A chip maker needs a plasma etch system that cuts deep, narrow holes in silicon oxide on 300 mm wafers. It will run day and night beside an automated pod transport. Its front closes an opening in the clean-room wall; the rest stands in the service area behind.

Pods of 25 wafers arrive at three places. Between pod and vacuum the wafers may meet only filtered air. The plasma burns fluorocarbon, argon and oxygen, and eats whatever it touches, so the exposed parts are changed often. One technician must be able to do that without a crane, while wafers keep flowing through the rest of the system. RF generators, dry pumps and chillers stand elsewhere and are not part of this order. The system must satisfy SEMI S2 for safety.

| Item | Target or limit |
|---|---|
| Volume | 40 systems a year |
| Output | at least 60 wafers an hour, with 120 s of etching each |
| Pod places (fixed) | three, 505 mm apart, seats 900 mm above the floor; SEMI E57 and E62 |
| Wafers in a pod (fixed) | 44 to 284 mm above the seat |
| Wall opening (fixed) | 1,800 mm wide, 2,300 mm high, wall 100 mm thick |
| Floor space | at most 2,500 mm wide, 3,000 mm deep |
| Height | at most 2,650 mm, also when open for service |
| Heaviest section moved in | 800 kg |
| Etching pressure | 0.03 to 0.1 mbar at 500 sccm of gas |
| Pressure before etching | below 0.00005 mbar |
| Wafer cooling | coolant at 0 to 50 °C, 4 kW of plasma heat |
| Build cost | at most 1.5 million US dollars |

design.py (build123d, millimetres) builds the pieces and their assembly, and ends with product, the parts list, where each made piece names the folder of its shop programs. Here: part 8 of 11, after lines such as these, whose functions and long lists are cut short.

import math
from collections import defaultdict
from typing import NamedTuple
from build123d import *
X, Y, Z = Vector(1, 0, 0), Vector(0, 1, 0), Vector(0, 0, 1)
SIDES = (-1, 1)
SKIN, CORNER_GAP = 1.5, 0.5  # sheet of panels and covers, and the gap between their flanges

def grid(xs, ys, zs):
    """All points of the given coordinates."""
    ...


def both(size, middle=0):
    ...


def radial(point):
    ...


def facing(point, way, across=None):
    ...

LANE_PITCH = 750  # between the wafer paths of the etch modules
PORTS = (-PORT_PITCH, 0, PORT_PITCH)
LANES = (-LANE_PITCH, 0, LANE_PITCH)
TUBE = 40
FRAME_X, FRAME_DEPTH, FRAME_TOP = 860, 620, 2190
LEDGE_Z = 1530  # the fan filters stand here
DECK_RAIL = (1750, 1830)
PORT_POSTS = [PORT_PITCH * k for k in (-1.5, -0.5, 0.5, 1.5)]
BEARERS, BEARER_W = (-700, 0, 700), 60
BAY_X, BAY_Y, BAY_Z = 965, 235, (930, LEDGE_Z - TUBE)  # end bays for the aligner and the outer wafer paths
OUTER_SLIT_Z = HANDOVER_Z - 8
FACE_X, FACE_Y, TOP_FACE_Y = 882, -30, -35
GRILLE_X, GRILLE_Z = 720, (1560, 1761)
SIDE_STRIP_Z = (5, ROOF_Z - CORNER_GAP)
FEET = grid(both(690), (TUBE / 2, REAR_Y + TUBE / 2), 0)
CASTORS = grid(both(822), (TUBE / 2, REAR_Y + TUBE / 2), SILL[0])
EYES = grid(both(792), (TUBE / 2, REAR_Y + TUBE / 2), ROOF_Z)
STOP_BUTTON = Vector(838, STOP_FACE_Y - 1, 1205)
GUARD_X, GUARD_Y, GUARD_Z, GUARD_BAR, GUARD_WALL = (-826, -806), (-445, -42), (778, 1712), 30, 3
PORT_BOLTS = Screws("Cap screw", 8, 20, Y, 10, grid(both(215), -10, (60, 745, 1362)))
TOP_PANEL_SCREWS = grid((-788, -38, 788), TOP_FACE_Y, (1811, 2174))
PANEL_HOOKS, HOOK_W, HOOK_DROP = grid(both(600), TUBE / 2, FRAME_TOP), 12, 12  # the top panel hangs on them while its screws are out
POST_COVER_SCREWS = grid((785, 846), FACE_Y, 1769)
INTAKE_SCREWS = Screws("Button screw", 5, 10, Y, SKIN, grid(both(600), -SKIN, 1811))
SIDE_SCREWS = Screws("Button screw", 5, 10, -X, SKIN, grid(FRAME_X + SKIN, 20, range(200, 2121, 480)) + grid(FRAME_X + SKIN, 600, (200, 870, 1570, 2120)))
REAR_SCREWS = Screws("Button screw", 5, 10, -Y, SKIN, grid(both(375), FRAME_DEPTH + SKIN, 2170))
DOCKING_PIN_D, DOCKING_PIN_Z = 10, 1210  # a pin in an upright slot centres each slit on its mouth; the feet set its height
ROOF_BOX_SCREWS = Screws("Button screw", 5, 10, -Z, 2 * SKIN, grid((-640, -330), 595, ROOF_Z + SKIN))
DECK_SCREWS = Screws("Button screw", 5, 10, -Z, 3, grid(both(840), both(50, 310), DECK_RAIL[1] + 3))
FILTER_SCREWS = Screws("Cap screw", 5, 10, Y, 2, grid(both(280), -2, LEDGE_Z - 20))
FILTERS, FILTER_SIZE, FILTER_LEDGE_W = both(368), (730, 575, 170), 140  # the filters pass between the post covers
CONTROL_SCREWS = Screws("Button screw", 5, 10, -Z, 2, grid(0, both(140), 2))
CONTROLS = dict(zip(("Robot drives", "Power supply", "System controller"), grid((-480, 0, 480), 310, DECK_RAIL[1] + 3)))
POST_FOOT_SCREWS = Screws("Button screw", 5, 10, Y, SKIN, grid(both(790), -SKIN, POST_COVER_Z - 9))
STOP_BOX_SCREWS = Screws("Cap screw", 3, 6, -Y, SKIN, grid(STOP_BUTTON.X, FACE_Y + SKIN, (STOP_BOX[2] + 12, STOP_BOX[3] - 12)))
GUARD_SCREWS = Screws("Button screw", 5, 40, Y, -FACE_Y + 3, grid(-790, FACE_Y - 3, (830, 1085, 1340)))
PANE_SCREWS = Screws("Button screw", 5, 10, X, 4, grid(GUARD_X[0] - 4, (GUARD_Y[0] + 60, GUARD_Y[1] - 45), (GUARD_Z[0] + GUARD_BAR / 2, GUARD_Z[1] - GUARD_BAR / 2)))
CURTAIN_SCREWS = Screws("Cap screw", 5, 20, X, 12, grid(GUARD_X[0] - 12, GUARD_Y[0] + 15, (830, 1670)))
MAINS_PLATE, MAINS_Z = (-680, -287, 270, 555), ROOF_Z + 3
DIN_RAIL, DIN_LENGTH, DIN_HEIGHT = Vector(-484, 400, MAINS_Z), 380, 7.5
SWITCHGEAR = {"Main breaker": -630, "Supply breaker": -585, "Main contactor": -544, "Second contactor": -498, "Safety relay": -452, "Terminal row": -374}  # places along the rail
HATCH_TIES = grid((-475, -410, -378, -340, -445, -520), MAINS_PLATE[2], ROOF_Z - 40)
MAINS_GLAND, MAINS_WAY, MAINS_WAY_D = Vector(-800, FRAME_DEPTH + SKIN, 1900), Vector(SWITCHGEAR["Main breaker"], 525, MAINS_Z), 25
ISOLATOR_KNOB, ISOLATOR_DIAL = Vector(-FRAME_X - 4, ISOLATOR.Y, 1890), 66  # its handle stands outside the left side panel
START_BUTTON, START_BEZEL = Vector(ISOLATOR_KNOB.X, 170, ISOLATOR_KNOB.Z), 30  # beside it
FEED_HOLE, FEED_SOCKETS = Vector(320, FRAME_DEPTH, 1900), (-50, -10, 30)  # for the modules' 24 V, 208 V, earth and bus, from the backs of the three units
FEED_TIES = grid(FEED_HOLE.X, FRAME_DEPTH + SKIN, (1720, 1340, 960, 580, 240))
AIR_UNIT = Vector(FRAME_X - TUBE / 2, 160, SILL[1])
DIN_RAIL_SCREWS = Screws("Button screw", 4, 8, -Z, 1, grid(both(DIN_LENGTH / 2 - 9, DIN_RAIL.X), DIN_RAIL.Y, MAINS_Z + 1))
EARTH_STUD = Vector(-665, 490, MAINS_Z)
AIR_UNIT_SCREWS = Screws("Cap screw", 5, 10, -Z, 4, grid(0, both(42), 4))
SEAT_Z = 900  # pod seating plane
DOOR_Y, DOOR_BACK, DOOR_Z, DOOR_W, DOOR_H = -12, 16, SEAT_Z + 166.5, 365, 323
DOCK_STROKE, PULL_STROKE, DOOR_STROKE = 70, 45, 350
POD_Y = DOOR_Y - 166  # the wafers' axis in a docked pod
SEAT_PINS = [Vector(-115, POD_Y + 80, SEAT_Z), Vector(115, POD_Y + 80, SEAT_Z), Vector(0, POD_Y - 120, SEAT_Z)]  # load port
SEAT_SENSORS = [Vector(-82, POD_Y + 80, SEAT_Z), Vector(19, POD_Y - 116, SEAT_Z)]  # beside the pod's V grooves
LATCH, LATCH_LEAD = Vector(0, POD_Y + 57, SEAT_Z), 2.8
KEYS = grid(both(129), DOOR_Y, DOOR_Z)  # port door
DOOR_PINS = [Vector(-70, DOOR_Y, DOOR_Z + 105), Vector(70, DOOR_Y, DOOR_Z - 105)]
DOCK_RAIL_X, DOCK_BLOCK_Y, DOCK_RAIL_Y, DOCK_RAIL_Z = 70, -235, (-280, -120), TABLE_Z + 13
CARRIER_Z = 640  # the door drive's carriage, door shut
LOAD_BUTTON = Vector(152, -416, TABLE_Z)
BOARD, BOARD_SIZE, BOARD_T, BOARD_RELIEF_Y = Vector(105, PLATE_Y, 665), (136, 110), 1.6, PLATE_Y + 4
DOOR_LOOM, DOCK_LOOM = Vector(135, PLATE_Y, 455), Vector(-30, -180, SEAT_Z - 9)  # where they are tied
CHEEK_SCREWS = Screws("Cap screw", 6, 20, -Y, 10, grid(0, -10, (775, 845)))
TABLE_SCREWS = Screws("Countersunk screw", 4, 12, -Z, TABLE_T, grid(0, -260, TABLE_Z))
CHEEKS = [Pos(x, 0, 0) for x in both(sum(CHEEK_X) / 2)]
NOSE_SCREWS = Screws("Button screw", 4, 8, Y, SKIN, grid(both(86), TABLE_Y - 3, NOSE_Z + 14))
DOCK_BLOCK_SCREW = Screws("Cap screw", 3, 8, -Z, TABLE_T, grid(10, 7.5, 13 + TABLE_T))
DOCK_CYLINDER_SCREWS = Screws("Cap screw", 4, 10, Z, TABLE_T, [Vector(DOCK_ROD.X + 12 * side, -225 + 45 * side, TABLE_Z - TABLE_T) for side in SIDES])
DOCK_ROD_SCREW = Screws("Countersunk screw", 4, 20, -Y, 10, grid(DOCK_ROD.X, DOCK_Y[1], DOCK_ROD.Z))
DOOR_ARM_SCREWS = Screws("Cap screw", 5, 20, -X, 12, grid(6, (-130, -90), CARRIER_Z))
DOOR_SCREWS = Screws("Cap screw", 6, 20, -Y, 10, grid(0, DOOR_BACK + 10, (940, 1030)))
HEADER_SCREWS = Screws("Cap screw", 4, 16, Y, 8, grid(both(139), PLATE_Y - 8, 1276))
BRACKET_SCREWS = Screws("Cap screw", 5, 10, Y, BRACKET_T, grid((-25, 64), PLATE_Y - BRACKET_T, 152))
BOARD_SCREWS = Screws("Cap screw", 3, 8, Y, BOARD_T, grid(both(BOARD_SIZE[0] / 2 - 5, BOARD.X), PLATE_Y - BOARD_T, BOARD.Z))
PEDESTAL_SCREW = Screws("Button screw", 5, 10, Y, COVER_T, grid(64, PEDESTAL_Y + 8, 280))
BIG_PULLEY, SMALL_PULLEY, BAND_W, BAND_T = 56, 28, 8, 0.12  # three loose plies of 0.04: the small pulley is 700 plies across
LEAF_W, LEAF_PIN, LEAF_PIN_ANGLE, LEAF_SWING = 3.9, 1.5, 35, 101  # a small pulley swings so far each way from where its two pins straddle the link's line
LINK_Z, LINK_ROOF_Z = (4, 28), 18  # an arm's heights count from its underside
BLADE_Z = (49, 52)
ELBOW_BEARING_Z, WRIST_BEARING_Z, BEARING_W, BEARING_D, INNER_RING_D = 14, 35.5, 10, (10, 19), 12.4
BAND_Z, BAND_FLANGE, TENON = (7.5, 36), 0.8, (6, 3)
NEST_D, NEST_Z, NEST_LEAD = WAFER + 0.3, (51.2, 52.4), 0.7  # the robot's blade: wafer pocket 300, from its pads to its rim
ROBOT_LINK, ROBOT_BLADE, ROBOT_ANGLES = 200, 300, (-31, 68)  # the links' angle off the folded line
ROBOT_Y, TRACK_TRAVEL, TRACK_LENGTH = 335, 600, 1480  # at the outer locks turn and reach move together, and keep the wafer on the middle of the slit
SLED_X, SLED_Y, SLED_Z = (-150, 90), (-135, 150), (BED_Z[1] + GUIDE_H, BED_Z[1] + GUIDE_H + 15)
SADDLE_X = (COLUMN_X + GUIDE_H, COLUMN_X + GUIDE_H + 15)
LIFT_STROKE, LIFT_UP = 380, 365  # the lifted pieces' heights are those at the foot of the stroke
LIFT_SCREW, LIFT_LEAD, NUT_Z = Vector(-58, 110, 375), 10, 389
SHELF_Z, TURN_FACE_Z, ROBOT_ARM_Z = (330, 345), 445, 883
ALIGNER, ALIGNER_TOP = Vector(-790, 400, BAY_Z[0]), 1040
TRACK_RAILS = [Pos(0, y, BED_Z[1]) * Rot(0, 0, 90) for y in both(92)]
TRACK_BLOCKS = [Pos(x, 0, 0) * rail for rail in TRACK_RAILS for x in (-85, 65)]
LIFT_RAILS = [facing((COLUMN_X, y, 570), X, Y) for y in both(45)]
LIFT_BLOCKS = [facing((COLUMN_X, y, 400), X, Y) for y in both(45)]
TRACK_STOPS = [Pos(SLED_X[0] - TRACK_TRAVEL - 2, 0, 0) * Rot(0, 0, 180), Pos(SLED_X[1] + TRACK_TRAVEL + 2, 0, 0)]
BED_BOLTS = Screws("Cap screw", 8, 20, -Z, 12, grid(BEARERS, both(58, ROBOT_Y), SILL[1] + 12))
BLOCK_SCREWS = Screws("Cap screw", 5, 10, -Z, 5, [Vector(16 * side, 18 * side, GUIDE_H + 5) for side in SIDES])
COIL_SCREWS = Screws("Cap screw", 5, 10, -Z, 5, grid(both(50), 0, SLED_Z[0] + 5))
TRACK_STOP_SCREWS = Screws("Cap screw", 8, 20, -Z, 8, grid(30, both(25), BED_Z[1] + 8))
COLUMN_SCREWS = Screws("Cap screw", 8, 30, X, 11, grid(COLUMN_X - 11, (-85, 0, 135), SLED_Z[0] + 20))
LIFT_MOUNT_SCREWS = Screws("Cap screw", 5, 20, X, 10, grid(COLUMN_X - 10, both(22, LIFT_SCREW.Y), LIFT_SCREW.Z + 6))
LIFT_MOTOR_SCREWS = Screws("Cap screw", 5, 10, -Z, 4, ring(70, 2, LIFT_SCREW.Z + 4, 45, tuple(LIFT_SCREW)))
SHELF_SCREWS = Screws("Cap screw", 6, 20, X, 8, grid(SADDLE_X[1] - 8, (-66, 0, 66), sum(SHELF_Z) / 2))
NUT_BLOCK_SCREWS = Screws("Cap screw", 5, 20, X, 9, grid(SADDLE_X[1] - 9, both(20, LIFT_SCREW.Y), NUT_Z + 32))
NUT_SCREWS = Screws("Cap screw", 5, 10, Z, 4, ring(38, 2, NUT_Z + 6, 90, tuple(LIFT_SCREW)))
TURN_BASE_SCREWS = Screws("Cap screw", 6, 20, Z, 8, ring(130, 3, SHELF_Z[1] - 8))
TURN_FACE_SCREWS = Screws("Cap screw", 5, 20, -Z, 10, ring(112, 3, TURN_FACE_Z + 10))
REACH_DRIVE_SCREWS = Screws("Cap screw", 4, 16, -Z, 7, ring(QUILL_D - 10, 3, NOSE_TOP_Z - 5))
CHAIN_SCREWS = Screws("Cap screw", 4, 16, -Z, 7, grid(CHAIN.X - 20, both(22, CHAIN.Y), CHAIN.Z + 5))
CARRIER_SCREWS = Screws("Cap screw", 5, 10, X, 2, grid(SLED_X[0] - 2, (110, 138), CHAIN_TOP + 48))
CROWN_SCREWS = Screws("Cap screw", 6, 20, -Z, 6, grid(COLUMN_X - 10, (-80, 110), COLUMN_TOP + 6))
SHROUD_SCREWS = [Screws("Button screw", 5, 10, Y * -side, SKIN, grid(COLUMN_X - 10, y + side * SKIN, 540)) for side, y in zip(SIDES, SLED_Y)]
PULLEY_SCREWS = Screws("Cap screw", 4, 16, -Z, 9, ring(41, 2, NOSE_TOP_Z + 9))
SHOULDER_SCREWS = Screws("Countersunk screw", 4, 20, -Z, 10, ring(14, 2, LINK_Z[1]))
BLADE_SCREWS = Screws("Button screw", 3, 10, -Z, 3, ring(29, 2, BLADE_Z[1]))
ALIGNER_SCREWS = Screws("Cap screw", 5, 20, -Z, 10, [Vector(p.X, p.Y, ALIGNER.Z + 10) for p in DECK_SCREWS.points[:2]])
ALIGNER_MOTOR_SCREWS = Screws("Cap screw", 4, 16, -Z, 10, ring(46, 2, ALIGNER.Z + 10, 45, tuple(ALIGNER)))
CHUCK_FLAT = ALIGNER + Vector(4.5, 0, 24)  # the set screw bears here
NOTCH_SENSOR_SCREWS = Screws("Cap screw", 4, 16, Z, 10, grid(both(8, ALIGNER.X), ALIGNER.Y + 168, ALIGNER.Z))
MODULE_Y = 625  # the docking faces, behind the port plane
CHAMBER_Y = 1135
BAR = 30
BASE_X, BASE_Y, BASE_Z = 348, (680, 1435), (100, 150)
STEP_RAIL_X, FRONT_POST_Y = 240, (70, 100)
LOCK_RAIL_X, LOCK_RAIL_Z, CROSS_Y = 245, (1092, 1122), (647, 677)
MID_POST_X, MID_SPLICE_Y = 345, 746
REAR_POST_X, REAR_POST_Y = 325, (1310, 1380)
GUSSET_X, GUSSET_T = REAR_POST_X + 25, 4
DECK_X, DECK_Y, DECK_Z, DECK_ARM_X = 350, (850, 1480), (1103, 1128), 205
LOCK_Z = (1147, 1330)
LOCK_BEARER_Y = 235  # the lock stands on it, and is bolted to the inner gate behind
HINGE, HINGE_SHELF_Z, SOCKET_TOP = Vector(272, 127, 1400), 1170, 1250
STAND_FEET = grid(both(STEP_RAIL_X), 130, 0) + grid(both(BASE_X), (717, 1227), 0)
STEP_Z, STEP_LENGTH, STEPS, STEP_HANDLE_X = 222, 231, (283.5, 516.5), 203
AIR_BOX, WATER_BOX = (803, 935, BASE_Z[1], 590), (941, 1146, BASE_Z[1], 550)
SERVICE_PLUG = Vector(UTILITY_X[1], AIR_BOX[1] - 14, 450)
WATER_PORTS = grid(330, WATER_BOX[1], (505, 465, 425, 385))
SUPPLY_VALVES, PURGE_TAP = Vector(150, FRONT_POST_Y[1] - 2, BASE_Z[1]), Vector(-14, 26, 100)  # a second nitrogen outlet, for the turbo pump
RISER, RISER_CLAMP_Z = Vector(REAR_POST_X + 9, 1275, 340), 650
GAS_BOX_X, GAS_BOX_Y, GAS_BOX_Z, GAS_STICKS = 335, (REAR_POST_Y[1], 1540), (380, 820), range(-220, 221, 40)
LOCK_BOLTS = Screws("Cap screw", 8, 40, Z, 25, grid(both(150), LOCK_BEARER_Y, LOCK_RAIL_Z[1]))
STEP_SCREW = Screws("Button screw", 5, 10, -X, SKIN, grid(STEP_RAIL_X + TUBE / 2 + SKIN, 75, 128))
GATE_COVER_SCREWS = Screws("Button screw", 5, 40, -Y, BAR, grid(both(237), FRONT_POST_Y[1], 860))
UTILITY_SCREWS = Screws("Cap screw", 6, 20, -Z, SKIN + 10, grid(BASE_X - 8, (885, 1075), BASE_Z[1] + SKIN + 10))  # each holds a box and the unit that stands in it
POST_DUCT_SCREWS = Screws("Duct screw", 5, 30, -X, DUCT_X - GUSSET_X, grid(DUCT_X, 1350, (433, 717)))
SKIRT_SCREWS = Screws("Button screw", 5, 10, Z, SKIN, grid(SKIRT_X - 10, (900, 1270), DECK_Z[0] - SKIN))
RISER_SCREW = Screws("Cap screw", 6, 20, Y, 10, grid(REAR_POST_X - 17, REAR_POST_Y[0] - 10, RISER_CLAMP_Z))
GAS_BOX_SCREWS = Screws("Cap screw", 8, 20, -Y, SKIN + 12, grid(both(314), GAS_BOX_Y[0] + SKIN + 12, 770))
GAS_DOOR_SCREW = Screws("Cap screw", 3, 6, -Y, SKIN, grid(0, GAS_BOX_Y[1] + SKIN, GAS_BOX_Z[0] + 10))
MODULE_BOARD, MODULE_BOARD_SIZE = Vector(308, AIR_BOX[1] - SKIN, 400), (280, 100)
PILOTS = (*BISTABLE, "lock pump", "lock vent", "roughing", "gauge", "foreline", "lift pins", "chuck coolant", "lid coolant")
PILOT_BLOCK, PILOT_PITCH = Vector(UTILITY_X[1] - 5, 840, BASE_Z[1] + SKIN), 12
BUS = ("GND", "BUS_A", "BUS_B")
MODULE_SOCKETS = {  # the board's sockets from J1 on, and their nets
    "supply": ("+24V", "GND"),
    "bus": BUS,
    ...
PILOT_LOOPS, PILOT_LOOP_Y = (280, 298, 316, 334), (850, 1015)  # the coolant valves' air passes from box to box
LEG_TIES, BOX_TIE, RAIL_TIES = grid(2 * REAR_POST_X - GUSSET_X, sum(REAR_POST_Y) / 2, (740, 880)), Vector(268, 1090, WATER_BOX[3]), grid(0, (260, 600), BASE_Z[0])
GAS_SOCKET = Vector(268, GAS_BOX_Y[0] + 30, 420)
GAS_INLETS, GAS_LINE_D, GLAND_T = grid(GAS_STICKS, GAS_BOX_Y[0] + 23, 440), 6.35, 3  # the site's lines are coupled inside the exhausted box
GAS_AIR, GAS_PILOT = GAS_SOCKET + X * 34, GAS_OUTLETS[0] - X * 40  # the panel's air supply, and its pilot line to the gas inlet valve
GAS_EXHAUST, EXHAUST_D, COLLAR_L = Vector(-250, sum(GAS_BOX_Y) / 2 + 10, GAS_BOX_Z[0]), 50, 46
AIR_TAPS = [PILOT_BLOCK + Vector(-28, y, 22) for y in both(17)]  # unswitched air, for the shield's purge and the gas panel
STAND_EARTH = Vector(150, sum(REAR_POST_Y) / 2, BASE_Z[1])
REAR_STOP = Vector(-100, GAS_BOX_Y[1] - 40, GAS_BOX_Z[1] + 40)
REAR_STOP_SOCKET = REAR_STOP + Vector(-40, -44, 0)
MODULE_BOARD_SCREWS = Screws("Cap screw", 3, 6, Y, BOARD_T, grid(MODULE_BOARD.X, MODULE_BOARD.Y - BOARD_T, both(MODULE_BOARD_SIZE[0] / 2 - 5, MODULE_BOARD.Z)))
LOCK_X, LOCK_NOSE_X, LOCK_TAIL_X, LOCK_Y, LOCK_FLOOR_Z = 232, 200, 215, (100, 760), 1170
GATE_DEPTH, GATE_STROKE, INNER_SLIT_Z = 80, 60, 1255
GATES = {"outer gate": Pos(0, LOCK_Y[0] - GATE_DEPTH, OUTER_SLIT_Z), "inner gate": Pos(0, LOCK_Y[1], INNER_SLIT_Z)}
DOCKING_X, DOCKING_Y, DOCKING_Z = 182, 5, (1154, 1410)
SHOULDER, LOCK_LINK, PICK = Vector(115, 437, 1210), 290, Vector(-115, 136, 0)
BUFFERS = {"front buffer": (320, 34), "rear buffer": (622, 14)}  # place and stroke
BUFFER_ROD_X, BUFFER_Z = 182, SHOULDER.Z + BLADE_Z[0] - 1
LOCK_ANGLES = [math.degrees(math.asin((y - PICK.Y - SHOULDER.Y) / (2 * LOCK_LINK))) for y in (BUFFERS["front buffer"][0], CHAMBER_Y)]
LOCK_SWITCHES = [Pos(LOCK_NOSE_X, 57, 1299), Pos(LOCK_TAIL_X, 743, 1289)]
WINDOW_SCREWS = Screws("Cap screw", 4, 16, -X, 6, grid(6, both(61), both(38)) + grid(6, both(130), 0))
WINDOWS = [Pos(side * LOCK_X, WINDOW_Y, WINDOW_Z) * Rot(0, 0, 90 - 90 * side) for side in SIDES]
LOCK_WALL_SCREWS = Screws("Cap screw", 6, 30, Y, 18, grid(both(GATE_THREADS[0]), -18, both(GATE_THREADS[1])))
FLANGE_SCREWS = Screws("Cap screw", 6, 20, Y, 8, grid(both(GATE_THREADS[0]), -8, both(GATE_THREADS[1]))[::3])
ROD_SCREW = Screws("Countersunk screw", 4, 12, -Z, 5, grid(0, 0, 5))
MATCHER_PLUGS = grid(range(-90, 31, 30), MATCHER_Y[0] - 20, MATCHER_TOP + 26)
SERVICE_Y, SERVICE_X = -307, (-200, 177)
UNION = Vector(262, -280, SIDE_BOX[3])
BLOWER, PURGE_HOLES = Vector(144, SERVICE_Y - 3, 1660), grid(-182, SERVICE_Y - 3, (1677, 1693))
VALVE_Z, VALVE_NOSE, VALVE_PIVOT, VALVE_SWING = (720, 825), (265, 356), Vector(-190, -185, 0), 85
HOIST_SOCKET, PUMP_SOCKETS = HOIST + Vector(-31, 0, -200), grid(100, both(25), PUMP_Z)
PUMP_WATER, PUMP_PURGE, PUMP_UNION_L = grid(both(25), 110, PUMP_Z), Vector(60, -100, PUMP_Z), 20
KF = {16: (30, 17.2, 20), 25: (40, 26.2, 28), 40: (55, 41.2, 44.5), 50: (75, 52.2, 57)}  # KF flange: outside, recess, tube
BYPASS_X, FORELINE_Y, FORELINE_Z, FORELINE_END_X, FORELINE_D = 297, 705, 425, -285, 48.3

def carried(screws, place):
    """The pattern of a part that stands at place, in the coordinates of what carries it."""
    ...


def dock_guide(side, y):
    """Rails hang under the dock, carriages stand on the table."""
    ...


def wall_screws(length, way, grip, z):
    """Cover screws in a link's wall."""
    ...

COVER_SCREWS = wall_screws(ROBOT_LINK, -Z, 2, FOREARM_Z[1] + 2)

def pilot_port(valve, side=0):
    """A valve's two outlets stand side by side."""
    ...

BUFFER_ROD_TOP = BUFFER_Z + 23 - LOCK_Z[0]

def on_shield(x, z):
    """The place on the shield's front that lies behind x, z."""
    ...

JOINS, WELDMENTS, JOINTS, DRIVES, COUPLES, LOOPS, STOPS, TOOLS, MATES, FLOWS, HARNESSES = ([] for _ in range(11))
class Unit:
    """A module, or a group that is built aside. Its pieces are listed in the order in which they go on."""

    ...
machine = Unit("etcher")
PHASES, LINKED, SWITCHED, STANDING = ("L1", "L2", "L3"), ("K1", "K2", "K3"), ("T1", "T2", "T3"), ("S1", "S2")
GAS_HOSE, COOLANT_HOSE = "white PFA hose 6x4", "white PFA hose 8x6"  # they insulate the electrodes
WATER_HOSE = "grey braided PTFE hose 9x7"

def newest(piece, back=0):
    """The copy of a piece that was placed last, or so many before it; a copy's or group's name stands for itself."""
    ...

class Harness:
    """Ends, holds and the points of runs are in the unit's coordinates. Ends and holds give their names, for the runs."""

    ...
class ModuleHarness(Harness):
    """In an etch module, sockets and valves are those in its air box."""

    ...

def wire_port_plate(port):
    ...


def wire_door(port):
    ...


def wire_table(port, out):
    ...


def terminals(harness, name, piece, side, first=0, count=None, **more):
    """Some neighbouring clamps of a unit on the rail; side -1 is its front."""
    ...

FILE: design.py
def wire_utilities(module):
    axis = Y * CHAMBER_Y
    for name, side in zip(("pilots", "motion pilots"), SIDES):
        pilots = ModuleHarness(module, f"{name[:-1]} leads", "Gas box door")
        ends = pilots.run(pilots.socket(name), pilots.end("island", "Pilot valves", "lead", pilot_port(PILOTS[-1]) + Vector(30, 12 * side, 12), Z, row=Y, pitch=1.8))
        pilots.wires("AWG24", *ends, MODULE_SOCKETS[name], 0.4)
    for k, (x, port) in enumerate(zip(PILOT_LOOPS, WATER_PORTS)):
        loop, name = ModuleHarness(module, f"coolant pilot {'abcd'[k]}", "Gas box door"), PILOTS[-1 - k // 2]
        way = (290, PILOT_BLOCK.Y, 380), loop.tape("exit", "Air box", (x, PILOT_LOOP_Y[0], AIR_BOX[3]), Z), loop.tape("entry", "Water box", (x, PILOT_LOOP_Y[1], WATER_BOX[3]), -Z)
        loop.air(name, (loop.valve(name, SIDES[k % 2]), *way), "Water manifold", port - Y * (54 + SKIN), -Y, SIDES[k % 2])
        drop = ModuleHarness(module, f"chiller hose {'abcd'[k]}", "Gas box door")
        ends = drop.end("manifold", "Water manifold", "fitting", port + Y * (70 - SKIN), Y), drop.enter("ends", "site", by="open", at=(240 + 18 * k, 1290, BASE_Z[0]), out=Z)
        drop.hose(9, *drop.run(ends[0], (270 + 8 * k, 1255, port.Z - 50), ends[1]), WATER_HOSE)
    for k, port in enumerate(PUMP_WATER):  # the site's cooling water, 2 l/min
        line = ModuleHarness(module, f"pump water {'ab'[k]}", "Gas box door")
        ends = line.end("pump", "Turbo pump", "fitting", axis + port - Z * PUMP_UNION_L, -Z), line.enter("ends", "site", by="open", at=(port.X, 1290, BASE_Z[0]), out=Z)
        line.hose(9, *line.run(*ends), WATER_HOSE)
    flow = ModuleHarness(module, "flow switch lead", "Gas box door")
    flow.sensor("flow switches", (flow.socket("flow switches"), (240, 935, 400)), "Water manifold", WATER_PORTS[3] + Vector(-20, -26, -25), -X)
    valve = ModuleHarness(module, "pendulum cable", "Gas box door")
    way = valve.socket("pendulum"), valve.tape("tape", "Foreline valve", (0, 870, FORELINE_Z + KF[40][2] / 2 + 3.5), -X)
    valve.feed("pendulum", 4.2, way, "Pendulum valve", axis + VALVE_PIVOT + Z * (VALVE_Z[0] - 130), -Z)

    loom = ModuleHarness(module, "floor loom", "Gas box door")
    start, side = loom.fork("start", (235, 900, 300), -Z), loom.tape("rail tape", "Base rail", (BASE_X - TUBE / 2 - 6, 1060, 125), Y)
    for name in ("turbo", "gas"):
        loom.run(loom.socket(name), start)
    loom.run(start, (240, 950, 135), side, rear := loom.tape("tie tape", "Base tie", (230, sum(REAR_POST_Y) / 2, BASE_Z[1] + 5), Y), cover="ties")
    loom.feed("gas", 2.5, (rear,), "Gas sticks", GAS_SOCKET, -Z)
    loom.run(side, plug := loom.end("pump", "Turbo pump", "M12 3", axis + PUMP_SOCKETS[0] - Z * 8, -Z))
    loom.cable("0.14 screened", "turbo", plug, BUS, 0.02)
    loom.run(loom.end("air tap", "Pilot valves", "fitting", AIR_TAPS[0], -X), (235, 850, 125), side)
    loom.run(rear, loom.end("gas panel air", "Gas sticks", "fitting", GAS_AIR - Z * 8, -Z, after=newest("Gas sticks")))
    loom.hose(6, "air tap", "gas panel air")
    enable = ModuleHarness(module, "generator enable", "Gas box door")
    ends = enable.socket("generators"), enable.end("plug", "Service plug", "lead", SERVICE_PLUG + Vector(8, 14, 40), Z)
    tape = enable.tape("tape", "Water box", (290, WATER_BOX[0] + 14, WATER_BOX[3] + 2.5), X)
    enable.cable("0.25", *enable.run(ends[0], (230, 925, 520), tape, (352, 950, 566), (374, 940, 540), ends[1]), MODULE_SOCKETS["generators"], 0.05)


def wire_lid(lid):
    loom, face = Harness(lid, "matcher loom", "Gas box door"), SERVICE_Y - 3
    head, foot = loom.fork("head", (-110, face - 35, 1880), Vector(-1, 0, -2).normalized()), loom.fork("foot", (-225, face - 25, 1500), X)
    loom.run(head, (-190, face - 45, 1736), (-310, face - 50, 1600), foot, cover="conduit 20")
    for k, plug in enumerate(MATCHER_PLUGS):
        ends = loom.end(f"matcher {k + 1}", "Upper matcher", "lead", plug, -Y), loom.end(f"controller {k + 1}", "Matcher controller", "M8 4", (-146, face - 13 - 16 * (k % 2), 1488 + 9 * k), -X, keyed="by a label")
        loom.run(ends[0], head)
        loom.run(foot, ends[1])
        loom.cable("0.25", *ends, [f"{('LOAD', 'TUNE', 'PHASE', 'PROBE', 'LINK')[k]} {core}" for core in "ABCD"], 0.5)
    blower = Harness(lid, "blower lead", "Gas box door")
    ends = blower.end("blower", "Shield blower", "lead", (114, face - 20, 1620), -X), blower.end("controller", "Matcher controller", "M8 2", (33, face - 25, 1510), X)
    blower.cable("0.14", *blower.run(ends[0], (95, face - 50, 1570), ends[1]), ("FAN", "GND"), 0.35)
    for k, hole in enumerate(PURGE_HOLES):
        tube, port = Harness(lid, f"shield air {'ab'[k]}", "Gas box door"), on_shield(hole.X + 17, hole.Z)
        ends = tube.end("union", "Union block", "fitting", UNION + Vector(19 * (k - 1), 0, 42), Z), tube.end("shield", "Shield", "fitting", port, radial(port))
        tube.hose(6, *tube.run(ends[0], (190, face - 30, 1800 + 12 * k), (0, face - 55, 1635 + 14 * k), hole + Vector(20, -35, 0), hole, ends[1]), GAS_HOSE)


def wire_module_feeds():
    loom = Harness(machine, "module feeds", "@etch module 3")
    deck, hole = loom.tape("deck tape", "Control deck", (-150, 525, DECK_RAIL[1] + 12), X), loom.fork("hole", FEED_HOLE - Y * 20, Y)
    ties = [loom.tie(f"panel tie {tie.Z:g}", "Rear panel", tie + Y * 14, -Z) for tie in FEED_TIES]
    loom.run(deck, hole, FEED_HOLE + Vector(0, 40, -50), *ties, cover="ties")
    sills = [[loom.tape(f"sill tape {x}", "Rear panel", (x, FRAME_DEPTH + SKIN + 8, 100), X) for x in way] for way in ((100, -300), (), (700,))]
    for n, (x, socket, sill) in enumerate(zip(LANES, FEED_SOCKETS, sills), 1):
        datum = Vector(x, MODULE_Y, 0)
        rail = [loom.tie(f"rail tie {n} {tie.Y:g}", f"Step rail-{2 * n}", datum + tie + Vector(STEP_RAIL_X, 0, -8), Y) for tie in RAIL_TIES]
        loom.run(ties[-1], *sill, datum + Vector(STEP_RAIL_X + (60 if n < 3 else -60), 130, 85), *rail, datum + Vector(195, 760, 85), box := loom.fork(f"box {n}", datum + Vector(195, 870, 250), Z), cover="ties")
        for k, (name, piece, by, kind, amps) in enumerate((("supply", "Robot drives", "M12 power 2", "2.5", 11), ("bus", "System controller", "M12 3", "0.14 screened", 0.02)), 1):
            plug = loom.end(f"{name} plug {n}", piece, by, CONTROLS[piece] + Vector(socket, 133, 60), Y, keyed="by a label", after=newest(piece))
            loom.run(plug, (deck, hole)[k - 1])
            loom.run(box, end := loom.enter("ends", f"{name} {n}", board=f"Module board-{n}", ref=f"J{k}"))
            loom.cable(kind, plug, end, MODULE_SOCKETS[name], amps)
        outlet = CONTROLS["Power supply"] + Vector(socket, 133, 60)
        loom.run(plug := loom.end(f"pump outlet {n}", "Power supply", "M12 power 3", outlet, Y, keyed="by a label", after=newest("Power supply")), hole)
        loom.run(rail[-1], datum + Vector(150, 760, 80), datum + Vector(110, 1050, 150), end := loom.end(f"pump {n}", f"Turbo pump-{n}", "M12 power 3", datum + Y * CHAMBER_Y + PUMP_SOCKETS[1] - Z * 8, -Z))
        loom.cable("1.5", plug, end, (SWITCHED[n - 1], SWITCHED[n % 3], "PE"), 5)
        loom.run(bar := loom.end(f"earth bar {n}", "Power supply", "ferrule", outlet - Z * 35, Y, after=newest("Power supply")), hole)
        loom.run(rail[-1], datum + Vector(170, 760, 80), end := loom.end(f"earth {n}", f"Earth stud-{n + 1}", "ring M6", datum + STAND_EARTH + Z * 6, -Y, row=Z))
        loom.wires("4 mm2", bar, end, ["PE"], 0)
        tapes = [loom.tape(f"stop tape {n} {z}", f"Gas box-{n}", datum + Vector(-230, GAS_BOX_Y[0] - 3, z), Z) for z in (400, 770)]
        tie = loom.tape(f"tie tape {n}", f"Base tie-{2 * n}", datum + Vector(-230, STAND_EARTH.Y - TUBE / 2 - 3, sum(BASE_Z) / 2), Z)
        loom.run(rail[-1], datum + Vector(130, 760, 80), datum + Vector(-190, 1250, 65), tie, *tapes, datum + Vector(-235, GAS_BOX_Y[0], 850), loom.end(f"stop {n}", f"Rear stop station-{n}", "M12 4", datum + REAR_STOP_SOCKET - X * 8, -X), cover="sleeve")
    loom.run(terminals(loom, "relay", "Safety relay", -1, 4, 4, after="@roof"), loom.tie("roof tie", "Mains plate", HATCH_TIES[4] - Y * 3, -Z), (-260, 420, 2000), deck, cover="sleeve")
    for net, pin in (("REAR STOP A", 1), ("REAR STOP B", 3)):
        loom.series("0.34 mm2 yellow", net, f"relay.{pin}", [f"stop {n}" for n in (1, 2, 3)], pin, f"relay.{pin + 1}")


# ---------------------------------------------------------------- the order of assembly

def build_cabinet_frame():
    frame = machine.group("cabinet frame")
    ends, corner_y = both(FRAME_X - TUBE / 2), FRAME_DEPTH - TUBE / 2
    corners = [Pos(ends[0], corner_y, 0) * Rot(0, 0, 180), Pos(ends[1], corner_y, 0)]
    members = frame.put("Front sill") + frame.put("End sill", *grid(ends, 0, 0)) + frame.put("Track bearer", *grid(BEARERS, 0, 0)) + frame.put("Rear sill", way=Y)
    members += frame.put("Port post", *grid(PORT_POSTS, 0, 0)) + frame.put("Port head rail")
    members += frame.put("Left corner post", way=-X) + frame.put("Right corner post", way=X)
    members += frame.put("Front ledge", way=-Y) + frame.put("Deck rail", way=-Y) + frame.put("Front top rail")
    members += frame.put("Lower rear post", *corners) + frame.put("Docking post", *grid(both(LANE_PITCH / 2), 0, 0)) + frame.put("Rear ledge")
    members += frame.put("Middle ledge") + frame.put("Upper rear post", *corners) + frame.put("Rear top rail")
    for side, x in zip(SIDES, ends):
        members += frame.put("Side rail", *grid(x, 0, (BAY_Z[0], DECK_RAIL[1], FRAME_TOP)), way=X * side)
        members += frame.put("Filter ledge", Pos(0, 0, LEDGE_Z - TUBE / 2) * Rot(0, 90 - 90 * side, 0), way=X * side, travel=FILTER_LEDGE_W + 20)
    WELDMENTS.append(members + frame.put("Foot strip", way=-Z))
    frame.put("Levelling foot", *FEET, way=-Z, travel=90)
    frame.put("Castor", *CASTORS, way=-Z)
    machine.take(frame)
    machine.put("Slotted floor", way=[Z * 20, X * 1800])


def build_cabinet_skins():
    for number, x in enumerate(FILTERS, 1):
        fan = machine.pair("Fan filter", "Filter fan", (x, 0, 0), way=-Y, travel=650, moves=f"filter fan {number}")
        machine.screw(carried(FILTER_SCREWS, Pos(x, 0, 0)))
        machine.joint(f"filter fan {number}", "hinge", "frame", (x, FRAME_DEPTH / 2, LEDGE_Z + 120), Z)
        machine.drive(f"filter fan {number}", fan, 0.6, 1.2, 8400)
    deck = machine.group("controls")
    deck.put("Control deck")
    for piece, point in CONTROLS.items():
        deck.put(piece, point)
        deck.screw(carried(CONTROL_SCREWS, Pos(point)))
    machine.take(deck, [Z * 10, X * 1800])
    for side in SIDES:
        machine.screw(DECK_SCREWS._replace(points=[DECK_SCREWS.points[::-side][0]]), out=X * side * 100)
    switch = machine.copy("Main switch") + machine.copy("Main switch handle", facing(ISOLATOR_KNOB, -X, Y), body="main switch")
    machine.step(switch, [Z * 15, -X * 150], 150)
    machine.joint("main switch", "hinge", "frame", ISOLATOR_KNOB, -X, (0, 90), holds_by=switch)
    start = machine.pair("Start switch", "Start button", way=[Z * 15, -X * 150], moves="start")
    machine.joint("start", "slide", "frame", START_BUTTON, X, (0, 4), holds_by=start)
    machine.put("Air unit", AIR_UNIT, way=X)
    machine.screw(carried(AIR_UNIT_SCREWS, Pos(AIR_UNIT)))

    roof = machine.group("roof")
    sheet = roof.put("Roof")
    roof.put("Mains plate", travel=80, join=("weld", sheet))  # spot welds
    roof.put("Top strip foam", way=-Y, join=("glue", roof.put("Top strip", join=("weld", sheet))))
    rail = roof.put("Din rail")
    roof.screw(DIN_RAIL_SCREWS)
    for piece, x in SWITCHGEAR.items():
        roof.put(piece, (x, DIN_RAIL.Y, MAINS_Z + DIN_HEIGHT), travel=40, join=("snap", rail))
    roof.put("Earth stud", EARTH_STUD)
    machine.take(roof)
    machine.put("Eye bolt", *EYES)
    intake = machine.group("intake")
    panel = intake.put("Intake panel")
    for x in both(GRILLE_X / 2 + 1):
        intake.put("Intake grille", (x, FACE_Y + SKIN, sum(GRILLE_Z) / 2), way=Y, join=("weld", panel))  # spot welds
    machine.take(intake, -Y)
    machine.screw(INTAKE_SCREWS)
    machine.put("Left post cover", way=-Y)
    stop, seat = machine.group("emergency-off"), facing(STOP_BUTTON, -Y, X)
    stop.put("Stop box")
    stop.put("Stop guard", seat, way=-Y)
    button = stop.pair("Stop switch", "Stop button", seat, way=-Y, travel=90, moves="emergency-off")
    stop.put("Stop nut", seat, way=Y)
    stop.put("Right post cover", way=Y)
    stop.screw(STOP_BOX_SCREWS)
    machine.take(stop, -Y)
    machine.joint("emergency-off", "slide", "frame", STOP_BUTTON, Y, (0, 5), holds_by=button)
    machine.put("Post cover screw", *[facing((side * p.X, p.Y, p.Z), -Y) for side in SIDES for p in POST_COVER_SCREWS], way=-Y)
    machine.screw(POST_FOOT_SCREWS)

    guard = machine.group("side guard")
    bars = guard.put("Guard root post") + guard.put("Guard rail", *grid(0, 0, (GUARD_Z[0] + GUARD_BAR / 2, GUARD_Z[1] - GUARD_BAR / 2)), way=X)
    WELDMENTS.append(bars + guard.put("Guard front post", way=-Y) + guard.put("Guard bracket", way=X))
    guard.put("Guard pane", way=-X)
    guard.screw(PANE_SCREWS)
    guard.put("Light curtain", way=-X)
    guard.screw(CURTAIN_SCREWS)
    machine.take(guard, -Y)
    machine.screw(GUARD_SCREWS)

def close_cabinet():
    robot = machine.within(Pos(0, ROBOT_Y, 0), "track")
    robot.put("Robot shroud", way=[X * 595, Vector(0, 30, 20), X * 500])
    robot.screw(*SHROUD_SCREWS)
    machine.put("Roof box", travel=200)
    machine.screw(ROOF_BOX_SCREWS)
    machine.put("Mains gland", facing(MAINS_GLAND, Y), way=Y, join=("snap", machine.put("Rear panel", way=Y)))
    machine.screw(REAR_SCREWS)
    for side, name, piece in zip(SIDES, ("left side", "right side"), ("Switch side panel", "Side panel")):
        wall = machine.group(name)
        panel = wall.put(piece, (side * (FRAME_X + SKIN / 2) - SKIN / 2, 0, 0))
        wall.put("End bay", Pos(side * (FRAME_X + SKIN), 0, sum(BAY_Z) / 2) * Rot(0, 90 - 90 * side, 0), way=X * side, join=("weld", panel))
        seat = Pos(side * (FRAME_X + SKIN), 0, sum(SIDE_STRIP_Z) / 2) * Rot(0, 90 - 90 * side, 0)
        wall.put("Side strip foam", seat, way=-Y, join=("glue", wall.put("Side strip", seat, way=X * side, join=("weld", panel))))
        machine.take(wall, X * side)
        machine.screw(SIDE_SCREWS._replace(way=X * -side, points=[Vector(side * p.X, p.Y, p.Z) for p in SIDE_SCREWS.points]))
    machine.put("Top panel", way=[Z * (HOOK_DROP + 1), -Y * 80])
    machine.put("Top panel screw", *[facing(p, -Y) for p in TOP_PANEL_SCREWS], way=-Y)
    for x in PORTS:
        machine.put("Pedestal cover", (x, 0, 0), way=-Y, travel=500)
        machine.screw(carried(PEDESTAL_SCREW, Pos(x, 0, 0)))


def build_port(number, x, out):
    port = Unit("load port", Pos(x, 0, 0), number)
    port.put("Port plate")
    port.put("Port board", facing(BOARD, -Y, X), way=-Y)
    port.put("Valve island", way=-Y)
    port.screw(BOARD_SCREWS)
    lift = port.pair("Door lift cylinder", "Door lift carriage", way=-Y, moves="door lift")
    pull = port.pair("Door pull cylinder", "Door pull table", way=X, body="door lift", moves="door pull")

    door = port.group("port door", body="door pull")
    face = door.put("Port door")
    door.put("Door cup", *[facing(p, -Y, X) for p in DOOR_PINS], way=-Y)
    door.put("Door pin", *[facing(p, -Y) for p in DOOR_PINS], way=-Y, join=("press", face))
    for name, point in zip(("left key", "right key"), KEYS):
        key = door.pair("Key actuator", "Key shaft", facing(point, -Y, X), way=Y, moves=name)
        door.put("Latch key", facing(point, -Y, X), way=-Y, body=name, join=("press", key[1:]))
        port.joint(name, "hinge", "door pull", point, Y, (0, 90))
        port.drive(name, key, 0.9, 0.9, 180)
    door.put("Door back", way=Y)
    door.put("Wafer mapper", way=Y)
    door.put("Door arm", way=Y)
    door.screw(DOOR_SCREWS)
    port.take(door, Y, 200)
    port.screw(DOOR_ARM_SCREWS, body="door pull")

    table = port.group("port table")
    top = table.put("Port table")
    table.put("Table nose", way=[Z * 2, -Y * 200], join=("glue", top))
    table.put("Load button", LOAD_BUTTON, join=("snap", top))
    dock, back = table.group("dock", Pos(0, -out, 0), "dock"), Pos(0, out, 0)
    plate = dock.put("Dock plate")
    dock.put("Seat pin", *SEAT_PINS, join=("press", plate))
    dock.put("Seat sensor", *SEAT_SENSORS)
    latch = dock.pair("Pod latch body", "Pod latch shaft", LATCH, way=-Z, moves="pod latch")
    dock.put("Pod latch", facing(LATCH, Z, Y), body="pod latch", join=("press", latch[1:]))
    dock.put("Tie mount", facing(DOCK_LOOM, -Z, Y), way=-Z)
    dock.put("Tag reader", way=-Y)
    for side in SIDES:
        rail = dock_guide(side, sum(DOCK_RAIL_Y) / 2)
        dock.step(dock.copy("Dock rail", rail) + dock.copy("Dock carriage", back * dock_guide(side, DOCK_BLOCK_Y), body="frame"), -Z, 40)
    cylinder = dock.copy("Dock cylinder", back, body="frame") + dock.copy("Dock rod")
    dock.step(cylinder, -Z, 40)
    dock.screw(DOCK_ROD_SCREW)
    table.take(dock, Z, 60)
    table.screw(DOCK_CYLINDER_SCREWS, *[carried(DOCK_BLOCK_SCREW, dock_guide(side, DOCK_BLOCK_Y)) for side in SIDES])
    port.put("Table cheek", *CHEEKS, way=-Y)
    port.screw(*[carried(CHEEK_SCREWS, place) for place in CHEEKS])

    port.put("Port switch", way=-Y, join=("press", port.put("Port bracket", way=-Y)))
    port.screw(BRACKET_SCREWS)
    port.put("Table surround", way=-Y, travel=320)
    port.take(table, [Z * 2, -Y * 40, Z * 100])
    port.screw(NOSE_SCREWS, *[carried(TABLE_SCREWS, place) for place in CHEEKS])
    header = port.group("port header")
    header.put("Port display", way=Y, join=("glue", header.put("Header cover")))
    port.take(header, -Y, 60)
    port.screw(HEADER_SCREWS)
    machine.take(port, -Y)
    machine.screw(carried(PORT_BOLTS, port.place))
    wire_port_plate(port)
    wire_door(port)
    wire_table(port, out)

    port.joint("dock", "slide", "frame", (0, DOCK_BLOCK_Y, DOCK_RAIL_Z), Y, (out - DOCK_STROKE, out))
    port.joint("pod latch", "hinge", "dock", LATCH - Y * out, Z, (0, 90))
    port.joint("door lift", "slide", "frame", (-44, -50, CARRIER_Z), Z, (-DOOR_STROKE, 0), after={port.named("door pull"): PULL_STROKE})
    port.joint("door pull", "slide", "door lift", (-18, -110, CARRIER_Z), Y, (0, PULL_STROKE))
    port.drive("dock", cylinder, 100, 120, 70)
    port.drive("pod latch", latch, 0.3, 0.3, 180)
    port.drive("door lift", lift, 290, 290, 200, brake=True)
    port.drive("door pull", pull, 180, 180, 80)
    TOOLS.append({"on": plate[0], "at": port.point((0, POD_Y - out, SEAT_Z)), "payload_kg": 9})
    if not x:
        MATES.extend([[plate[0], "load port", port.point((0, POD_Y, SEAT_Z)), tuple(Z)], [face[0], "port door", port.point((0, DOOR_Y, DOOR_Z)), tuple(-Y)]])


def fit_bearing(hub, z, pulley):
    hub.put("Arm bearing", (0, 0, z), way=-Z, travel=30, join=("press", pulley))


def build_arm(base, kind, length, angles, motor, on, pocket, loaded=True):
    """The arm on its drive, which stands at base's origin. It reaches along y."""
    reach, elbow, wrist = (f"{kind.lower()} {name}" for name in ("reach", "elbow", "wrist"))
    start, end = angles
    upper = Rot(0, 0, 180 - start)
    elbow_at, wrist_at = (upper * Pos(length, 0, 0)).position, Y * (2 * length * math.sin(math.radians(start)))
    fixed = base.put("Shoulder pulley")
    base.screw(PULLEY_SCREWS)

    arm = base.group(f"{kind.lower()} arm", body=reach)
    post = arm.put("Elbow post", elbow_at, join=("stake", arm.put(f"{kind} link floor", upper)))
    hub = arm.group(f"{kind.lower()} elbow hub", Pos(elbow_at), elbow)
    small = hub.put("Elbow pulley", upper * Rot(0, 0, -LEAF_SWING))
    fit_bearing(hub, ELBOW_BEARING_Z, small)
    arm.take(hub, travel=50)
    first = arm.put(f"{kind} band", upper * Pos(0, 0, BAND_Z[0]), in_place="wound")
    arm.put(f"{kind} upper link", upper)
    arm.screw(carried(wall_screws(length, Z, LINK_Z[0], 0), upper))
    lower = Pos(wrist_at) * Rot(0, 0, 180 + start)
    link = arm.put(f"{kind} forearm", lower, body=elbow, join=("press", small))
    hub = arm.group(f"{kind.lower()} wrist hub", Pos(wrist_at), wrist)
    big = hub.put("Wrist pulley")
    fit_bearing(hub, WRIST_BEARING_Z, big)
    arm.take(hub, travel=30)
    arm.put("Wrist post", wrist_at, body=elbow, join=("press", link))
    sun = arm.put("Post pulley", lower * Pos(length, 0, 0) * Rot(0, 0, LEAF_SWING), join=("press", post))
    second = arm.put(f"{kind} band", lower * Pos(0, 0, BAND_Z[1] + BAND_W) * Rot(180, 0, 0), body=elbow, in_place="wound")
    if kind == "Robot":
        arm.put("Robot forearm cover", lower, body=elbow)
        arm.screw(carried(COVER_SCREWS, lower), body=elbow)
    base.take(arm, travel=150)
    base.screw(carried(SHOULDER_SCREWS, upper), body=reach)
    blade = base.put(f"{kind} blade", wrist_at, body=wrist, travel=100)
    base.screw(carried(BLADE_SCREWS, Pos(wrist_at)), body=wrist)

    base.joint(reach, "hinge", on, (0, 0, -30), -Z, (0, end - start))
    base.joint(elbow, "hinge", reach, elbow_at + Z * (ELBOW_BEARING_Z + BEARING_W / 2), Z, (0, 2 * (end - start)))
    base.joint(wrist, "hinge", elbow, wrist_at + Z * (WRIST_BEARING_Z + BEARING_W / 2), -Z, (0, end - start))
    COUPLES.append({"follows": base.named(elbow), "drive": base.named(reach), "ratio": 2, "between": small + fixed, "belt": first[0]})
    COUPLES.append({"follows": base.named(wrist), "drive": base.named(elbow), "ratio": 0.5, "between": big + sun, "belt": second[0]})
    base.drive(reach, motor, 20, 43, 120)
    seat = wrist_at + pocket + Z * BLADE_Z[1]
    if loaded:
        base.put("Wafer", seat, body=wrist, travel=100, join=("rests", blade))
    TOOLS.append({"on": blade[0], "at": base.point(seat), "payload_kg": 0.13})


def build_robot():
    robot = machine.within(Pos(0, ROBOT_Y, 0))
    robot.put("Track bed", way=[Z * 20, X * 1800])
    machine.screw(BED_BOLTS)
    track = robot.pair("Magnet way", "Track coil", moves="track")
    for rail, blocks in zip(TRACK_RAILS, (TRACK_BLOCKS[:2], TRACK_BLOCKS[2:])):
        robot.step(robot.copy("Track rail", rail) + robot.copy("Track carriage", *blocks, body="track"), Z, 60)
    for side, stop in zip(SIDES, TRACK_STOPS):
        robot.put("Track stop", stop)
        robot.screw(carried(TRACK_STOP_SCREWS, stop), clear=60)
        robot.put("Track bumper", stop * facing((0, 0, sum(SLED_Z) / 2), X), way=X * -side, travel=90)

    tower, up = robot.group("robot tower", body="track"), Pos(0, 0, LIFT_UP)
    tower.put("Robot column")
    for rail, carriage in zip(LIFT_RAILS, LIFT_BLOCKS):
        tower.step(tower.copy("Lift rail", rail) + tower.copy("Lift carriage", up * carriage, body="robot lift"), X, 60)
    saddle = tower.group("robot saddle", up, "robot lift")
    saddle.put("Lift saddle")
    saddle.put("Lift shelf", way=X)
    saddle.put("Nut block", way=X)
    saddle.screw(SHELF_SCREWS, NUT_BLOCK_SCREWS)
    tower.take(saddle, X)
    tower.screw(*[carried(BLOCK_SCREWS, up * place) for place in LIFT_BLOCKS], body="robot lift")
    tower.put("Lift motor mount", way=X)
    tower.screw(LIFT_MOUNT_SCREWS)
    lift = tower.copy("Lift motor") + tower.copy("Lift screw", body="lift screw") + tower.copy("Lift nut", up, body="robot lift")
    tower.step(lift, -Z, 500)
    tower.screw(LIFT_MOTOR_SCREWS)
    tower.screw(carried(NUT_SCREWS, up), body="robot lift")
    turn = tower.pair("Turn motor", "Turn rotor", up, body="robot lift", moves="robot turn", travel=150)
    tower.screw(carried(TURN_BASE_SCREWS, up), body="robot lift")
    quill = tower.group("quill", up, "robot turn")
    quill.put("Quill", join=("weld", quill.put("Quill flange")))
    tower.take(quill)
    tower.screw(carried(TURN_FACE_SCREWS, up), body="robot turn")
    robot.put("Robot sled", body="track")
    robot.screw(COIL_SCREWS, *[carried(BLOCK_SCREWS, place) for place in TRACK_BLOCKS], body="track")
    robot.take(tower, [Z * 100, Y * 600])
    robot.screw(COLUMN_SCREWS, body="track")
    robot.put("Drag chain")
    robot.screw(CHAIN_SCREWS, out=-X * 60)
    robot.put("Chain carrier", way=-X, travel=150, body="track")
    robot.screw(CARRIER_SCREWS, body="track")
    robot.put("Robot crown", travel=450, body="track")
    robot.screw(CROWN_SCREWS, body="track")
    head = robot.within(up * Pos(0, 0, ROBOT_ARM_Z), "robot turn")
    reach = head.copy("Reach motor") + head.copy("Reach shaft", Rot(0, 0, -ROBOT_ANGLES[0]), body="robot reach")
    head.step(reach, Z, 200)
    head.screw(REACH_DRIVE_SCREWS)
    build_arm(head, "Robot", ROBOT_LINK, ROBOT_ANGLES, reach, "robot turn", Vector(0, ROBOT_BLADE, NEST_Z[0] - BLADE_Z[1]))

    robot.joint("track", "slide", "frame", (0, 0, SLED_Z[0]), X, both(TRACK_TRAVEL))
    robot.joint("robot lift", "slide", "track", (SADDLE_X[0], 0, 400 + LIFT_UP), Z, (-LIFT_UP, LIFT_STROKE - LIFT_UP))
    robot.joint("lift screw", "hinge", "track", LIFT_SCREW, Z)
    robot.joint("robot turn", "hinge", "robot lift", (0, 0, TURN_FACE_Z + LIFT_UP - 40), Z, (-75, 255))
    COUPLES.append({"follows": "lift screw", "drive": "robot lift", "ratio": -360 / LIFT_LEAD, "between": lift[1:], "unit": True})
    robot.drive("track", track, 210, 450, 1000)
    robot.drive("robot lift", lift[:2], 700, 2100, 300, brake=True)
    robot.drive("robot turn", turn, 10, 30, 180)


def build_aligner():
    aligner = machine.group("aligner")
    aligner.put("Aligner base")
    motor = aligner.pair("Aligner motor", "Aligner shaft", way=-Z, moves="aligner")
    aligner.put("Notch sensor")
    aligner.screw(ALIGNER_MOTOR_SCREWS, NOTCH_SENSOR_SCREWS)
    aligner.put("Aligner chuck", body="aligner")
    aligner.put("Set screw", facing(CHUCK_FLAT + X * 8, X), way=X, body="aligner")
    machine.take(aligner, [Z * 90, -X * 200])
    machine.screw(ALIGNER_SCREWS)
    machine.joint("aligner", "hinge", "frame", ALIGNER, Z)
    machine.drive("aligner", motor, 0.3, 0.9, 360)


def build_stand(module):
    pair = lambda piece, x, **more: module.put(piece, *grid(both(x), 0, 0), **more)
    ties = module.put("Base tie", *grid(0, (BASE_Y[0] + TUBE / 2, sum(REAR_POST_Y) / 2), 0))
    members = ties + pair("Base rail", BASE_X) + (rails := pair("Step rail", STEP_RAIL_X, way=-Y)) + module.put("Step tie") + module.put("Toe guard")
    module.put("Ramp guard", join=("weld", rails))
    module.put("Levelling foot", *STAND_FEET, way=-Z)
    members += pair("Lower front leg", LOCK_RAIL_X + BAR) + pair("Upper front leg", LOCK_RAIL_X) + module.put("Front leg tie", way=-Y)
    for piece, side in (("Lower middle leg", 1), ("Upper middle leg", 1), ("Leg offset", 1), ("Left middle leg", -1)):
        members += module.put(piece, X * side * MID_POST_X)
    tie = module.put("Lock tie")
    members += tie + pair("Lock rail", LOCK_RAIL_X) + module.put("Lock bearer", Y * LOCK_BEARER_Y) + module.put("Drip tray") + pair("Hinge socket", HINGE.X)
    pair("Deck arm", DECK_ARM_X, way=-Z, join=("weld", tie))
    members += module.put("Rest post", (LOCK_RAIL_X, 0, 0))
    members += module.put("Rest gusset", *[Pos(LOCK_RAIL_X, sum(CROSS_Y) / 2, LOCK_RAIL_Z[1]) * Rot(0, 0, angle) for angle in (180, 270)]) + module.put("Arm rest")
    members += (legs := pair("Chamber leg", REAR_POST_X)) + pair("Leg cap", REAR_POST_X)
    module.put("Rear duct", way=Y, join=("weld", legs[1:]))
    WELDMENTS.append(members + module.put("Foot gusset", X * (GUSSET_X + GUSSET_T / 2)) + module.put("Head gusset", X * (GUSSET_X + GUSSET_T / 2)))


def build_module_covers(module):
    for name, cover, y in zip(("front step", "rear step"), ("Front step cover", "Step cover"), STEPS):
        step = module.group(name, Pos(0, y, 0))
        step.put("Step handle", *grid(both(STEP_HANDLE_X), 0, STEP_Z), join=("press", step.put(cover)))
        module.take(step, travel=150)
        module.screw(carried(STEP_SCREW, Pos(0, y, 0)))
    module.put("Supply valves", SUPPLY_VALVES)
    module.put("Earth stud", STAND_EARTH)
    module.put("Gate cover", way=-Y, travel=120)
    module.screw(GATE_COVER_SCREWS)
    module.put("Deck skirt", way=[X * 10, -Z * 80, X * 150])
    module.screw(SKIRT_SCREWS)
    riser = module.group("riser")
    riser.put("Coolant riser", RISER, travel=500, join=("weld", riser.put("Riser block")))
    module.take(riser, [-Y * 70, X * 100])
    module.screw(RISER_SCREW, clear=80)
    water = module.group("water box")
    water.put("Water box")
    water.put("Water manifold", way=[-Y * 80, -X * 150])
    module.take(water, X, 150)
    air = module.group("air box")
    air.put("Service plug", SERVICE_PLUG, way=X, join=("snap", air.put("Air box")))
    air.put("Module board", facing(MODULE_BOARD, -Y, Z), way=[-Y * 5, -X * 150])
    air.screw(MODULE_BOARD_SCREWS, out=-X * 110)
    air.put("Pilot valves", way=-X, travel=150)
    module.take(air, X, 150)
    module.screw(UTILITY_SCREWS, out=-X * 110)
    module.put("Leg duct", way=X)
    module.put("Duct screw", *[facing(point - X * POST_DUCT_SCREWS.grip, X) for point in POST_DUCT_SCREWS.points], way=X)
    case = module.group("gas box")
    box = case.put("Gas box")
    case.put("Exhaust collar", GAS_EXHAUST, way=-Z)
    case.put("Floor gland", Z * (GAS_BOX_Z[0] - GLAND_T), way=-Z, join=("glue", box))
    case.put("Roof gland", Z * GAS_BOX_Z[1], join=("glue", box))
    module.take(case, Y, 200)
    module.put("Gas sticks", way=[-Z * 13, Y * 200])
    module.screw(GAS_BOX_SCREWS, clear=180)
    button = module.copy("Rear stop station") + module.copy("Rear stop button", facing(REAR_STOP, Y), body="rear emergency-off")
    module.step(button, [Z * 10, Y * 150], 150)
    module.joint("rear emergency-off", "slide", "frame", REAR_STOP, -Y, (0, 5), holds_by=button)
    module.put("Gas box door", way=Y)
    module.screw(GAS_DOOR_SCREW)


def fit_gate(module, name):
    place = GATES[name]
    valve = module.pair("Slit valve", "Slit gate", place, way=[-Y * 15, Z * 400], moves=name)
    module.joint(name, "slide", "frame", place.position + Y * GATE_DEPTH / 2, -Z, (0, GATE_STROKE))
    module.drive(name, valve, 700, 700, 100, brake=True)


def build_lock(module):
    fit_gate(module, "inner gate")
    body = module.put("Lock body", travel=350)
    module.screw(LOCK_BOLTS)
    module.screw(carried(LOCK_WALL_SCREWS, GATES["inner gate"]), out=Z * 150)
    shoulder = module.within(Pos(SHOULDER))
    motor = shoulder.copy("Arm motor") + shoulder.copy("Arm shaft", Rot(0, 0, -LOCK_ANGLES[0]), body="lock reach")
    shoulder.step(motor, -Z, 120)
    build_arm(shoulder, "Lock", LOCK_LINK, LOCK_ANGLES, motor, "frame", PICK, module.number == 3)
    for name, (y, stroke) in BUFFERS.items():
        foot = Vector(BUFFER_ROD_X, y, LOCK_Z[0])
        module.put("Buffer shelf", (0, y, BUFFER_Z), way=[Y * (520 - y), Z * 100], body=name)
        cylinder = module.pair("Buffer cylinder", "Buffer rod", foot, way=[-Z * 200, X * 300], moves=name)
        module.screw(carried(ROD_SCREW, Pos(foot + Z * BUFFER_ROD_TOP)), body=name, clear=60)
        module.joint(name, "slide", "frame", foot, Z, (0, stroke))
        module.drive(name, cylinder, 120, 120, 50, brake=True)
    for side, place in zip(SIDES, WINDOWS):
        module.put("Window seal", place * facing((0, 0, 0), X, Y), way=X * side)
        module.put("Lock window", place, way=X * side)
        module.screw(carried(WINDOW_SCREWS, place))
    fit_gate(module, "outer gate")
    flange = module.put("Docking flange", way=-Y)
    module.screw(carried(FLANGE_SCREWS, GATES["outer gate"]))
    module.put("Docking gasket", way=-Y, join=("glue", flange))
    module.put("Docking pin", facing((0, DOCKING_Y, DOCKING_PIN_Z), -Y), way=-Y)
    for place in LOCK_SWITCHES:
        module.put("Interlock switch", place, way=X)
    module.put("Lock lid seal", Z * LOCK_Z[1], join=("rests", body))
    build_lock_lid(module, body)
    if module.number == 1:
        MATES.append([body[0], "slit 300", module.point((0, LOCK_Y[0], OUTER_SLIT_Z)), tuple(-Y)])
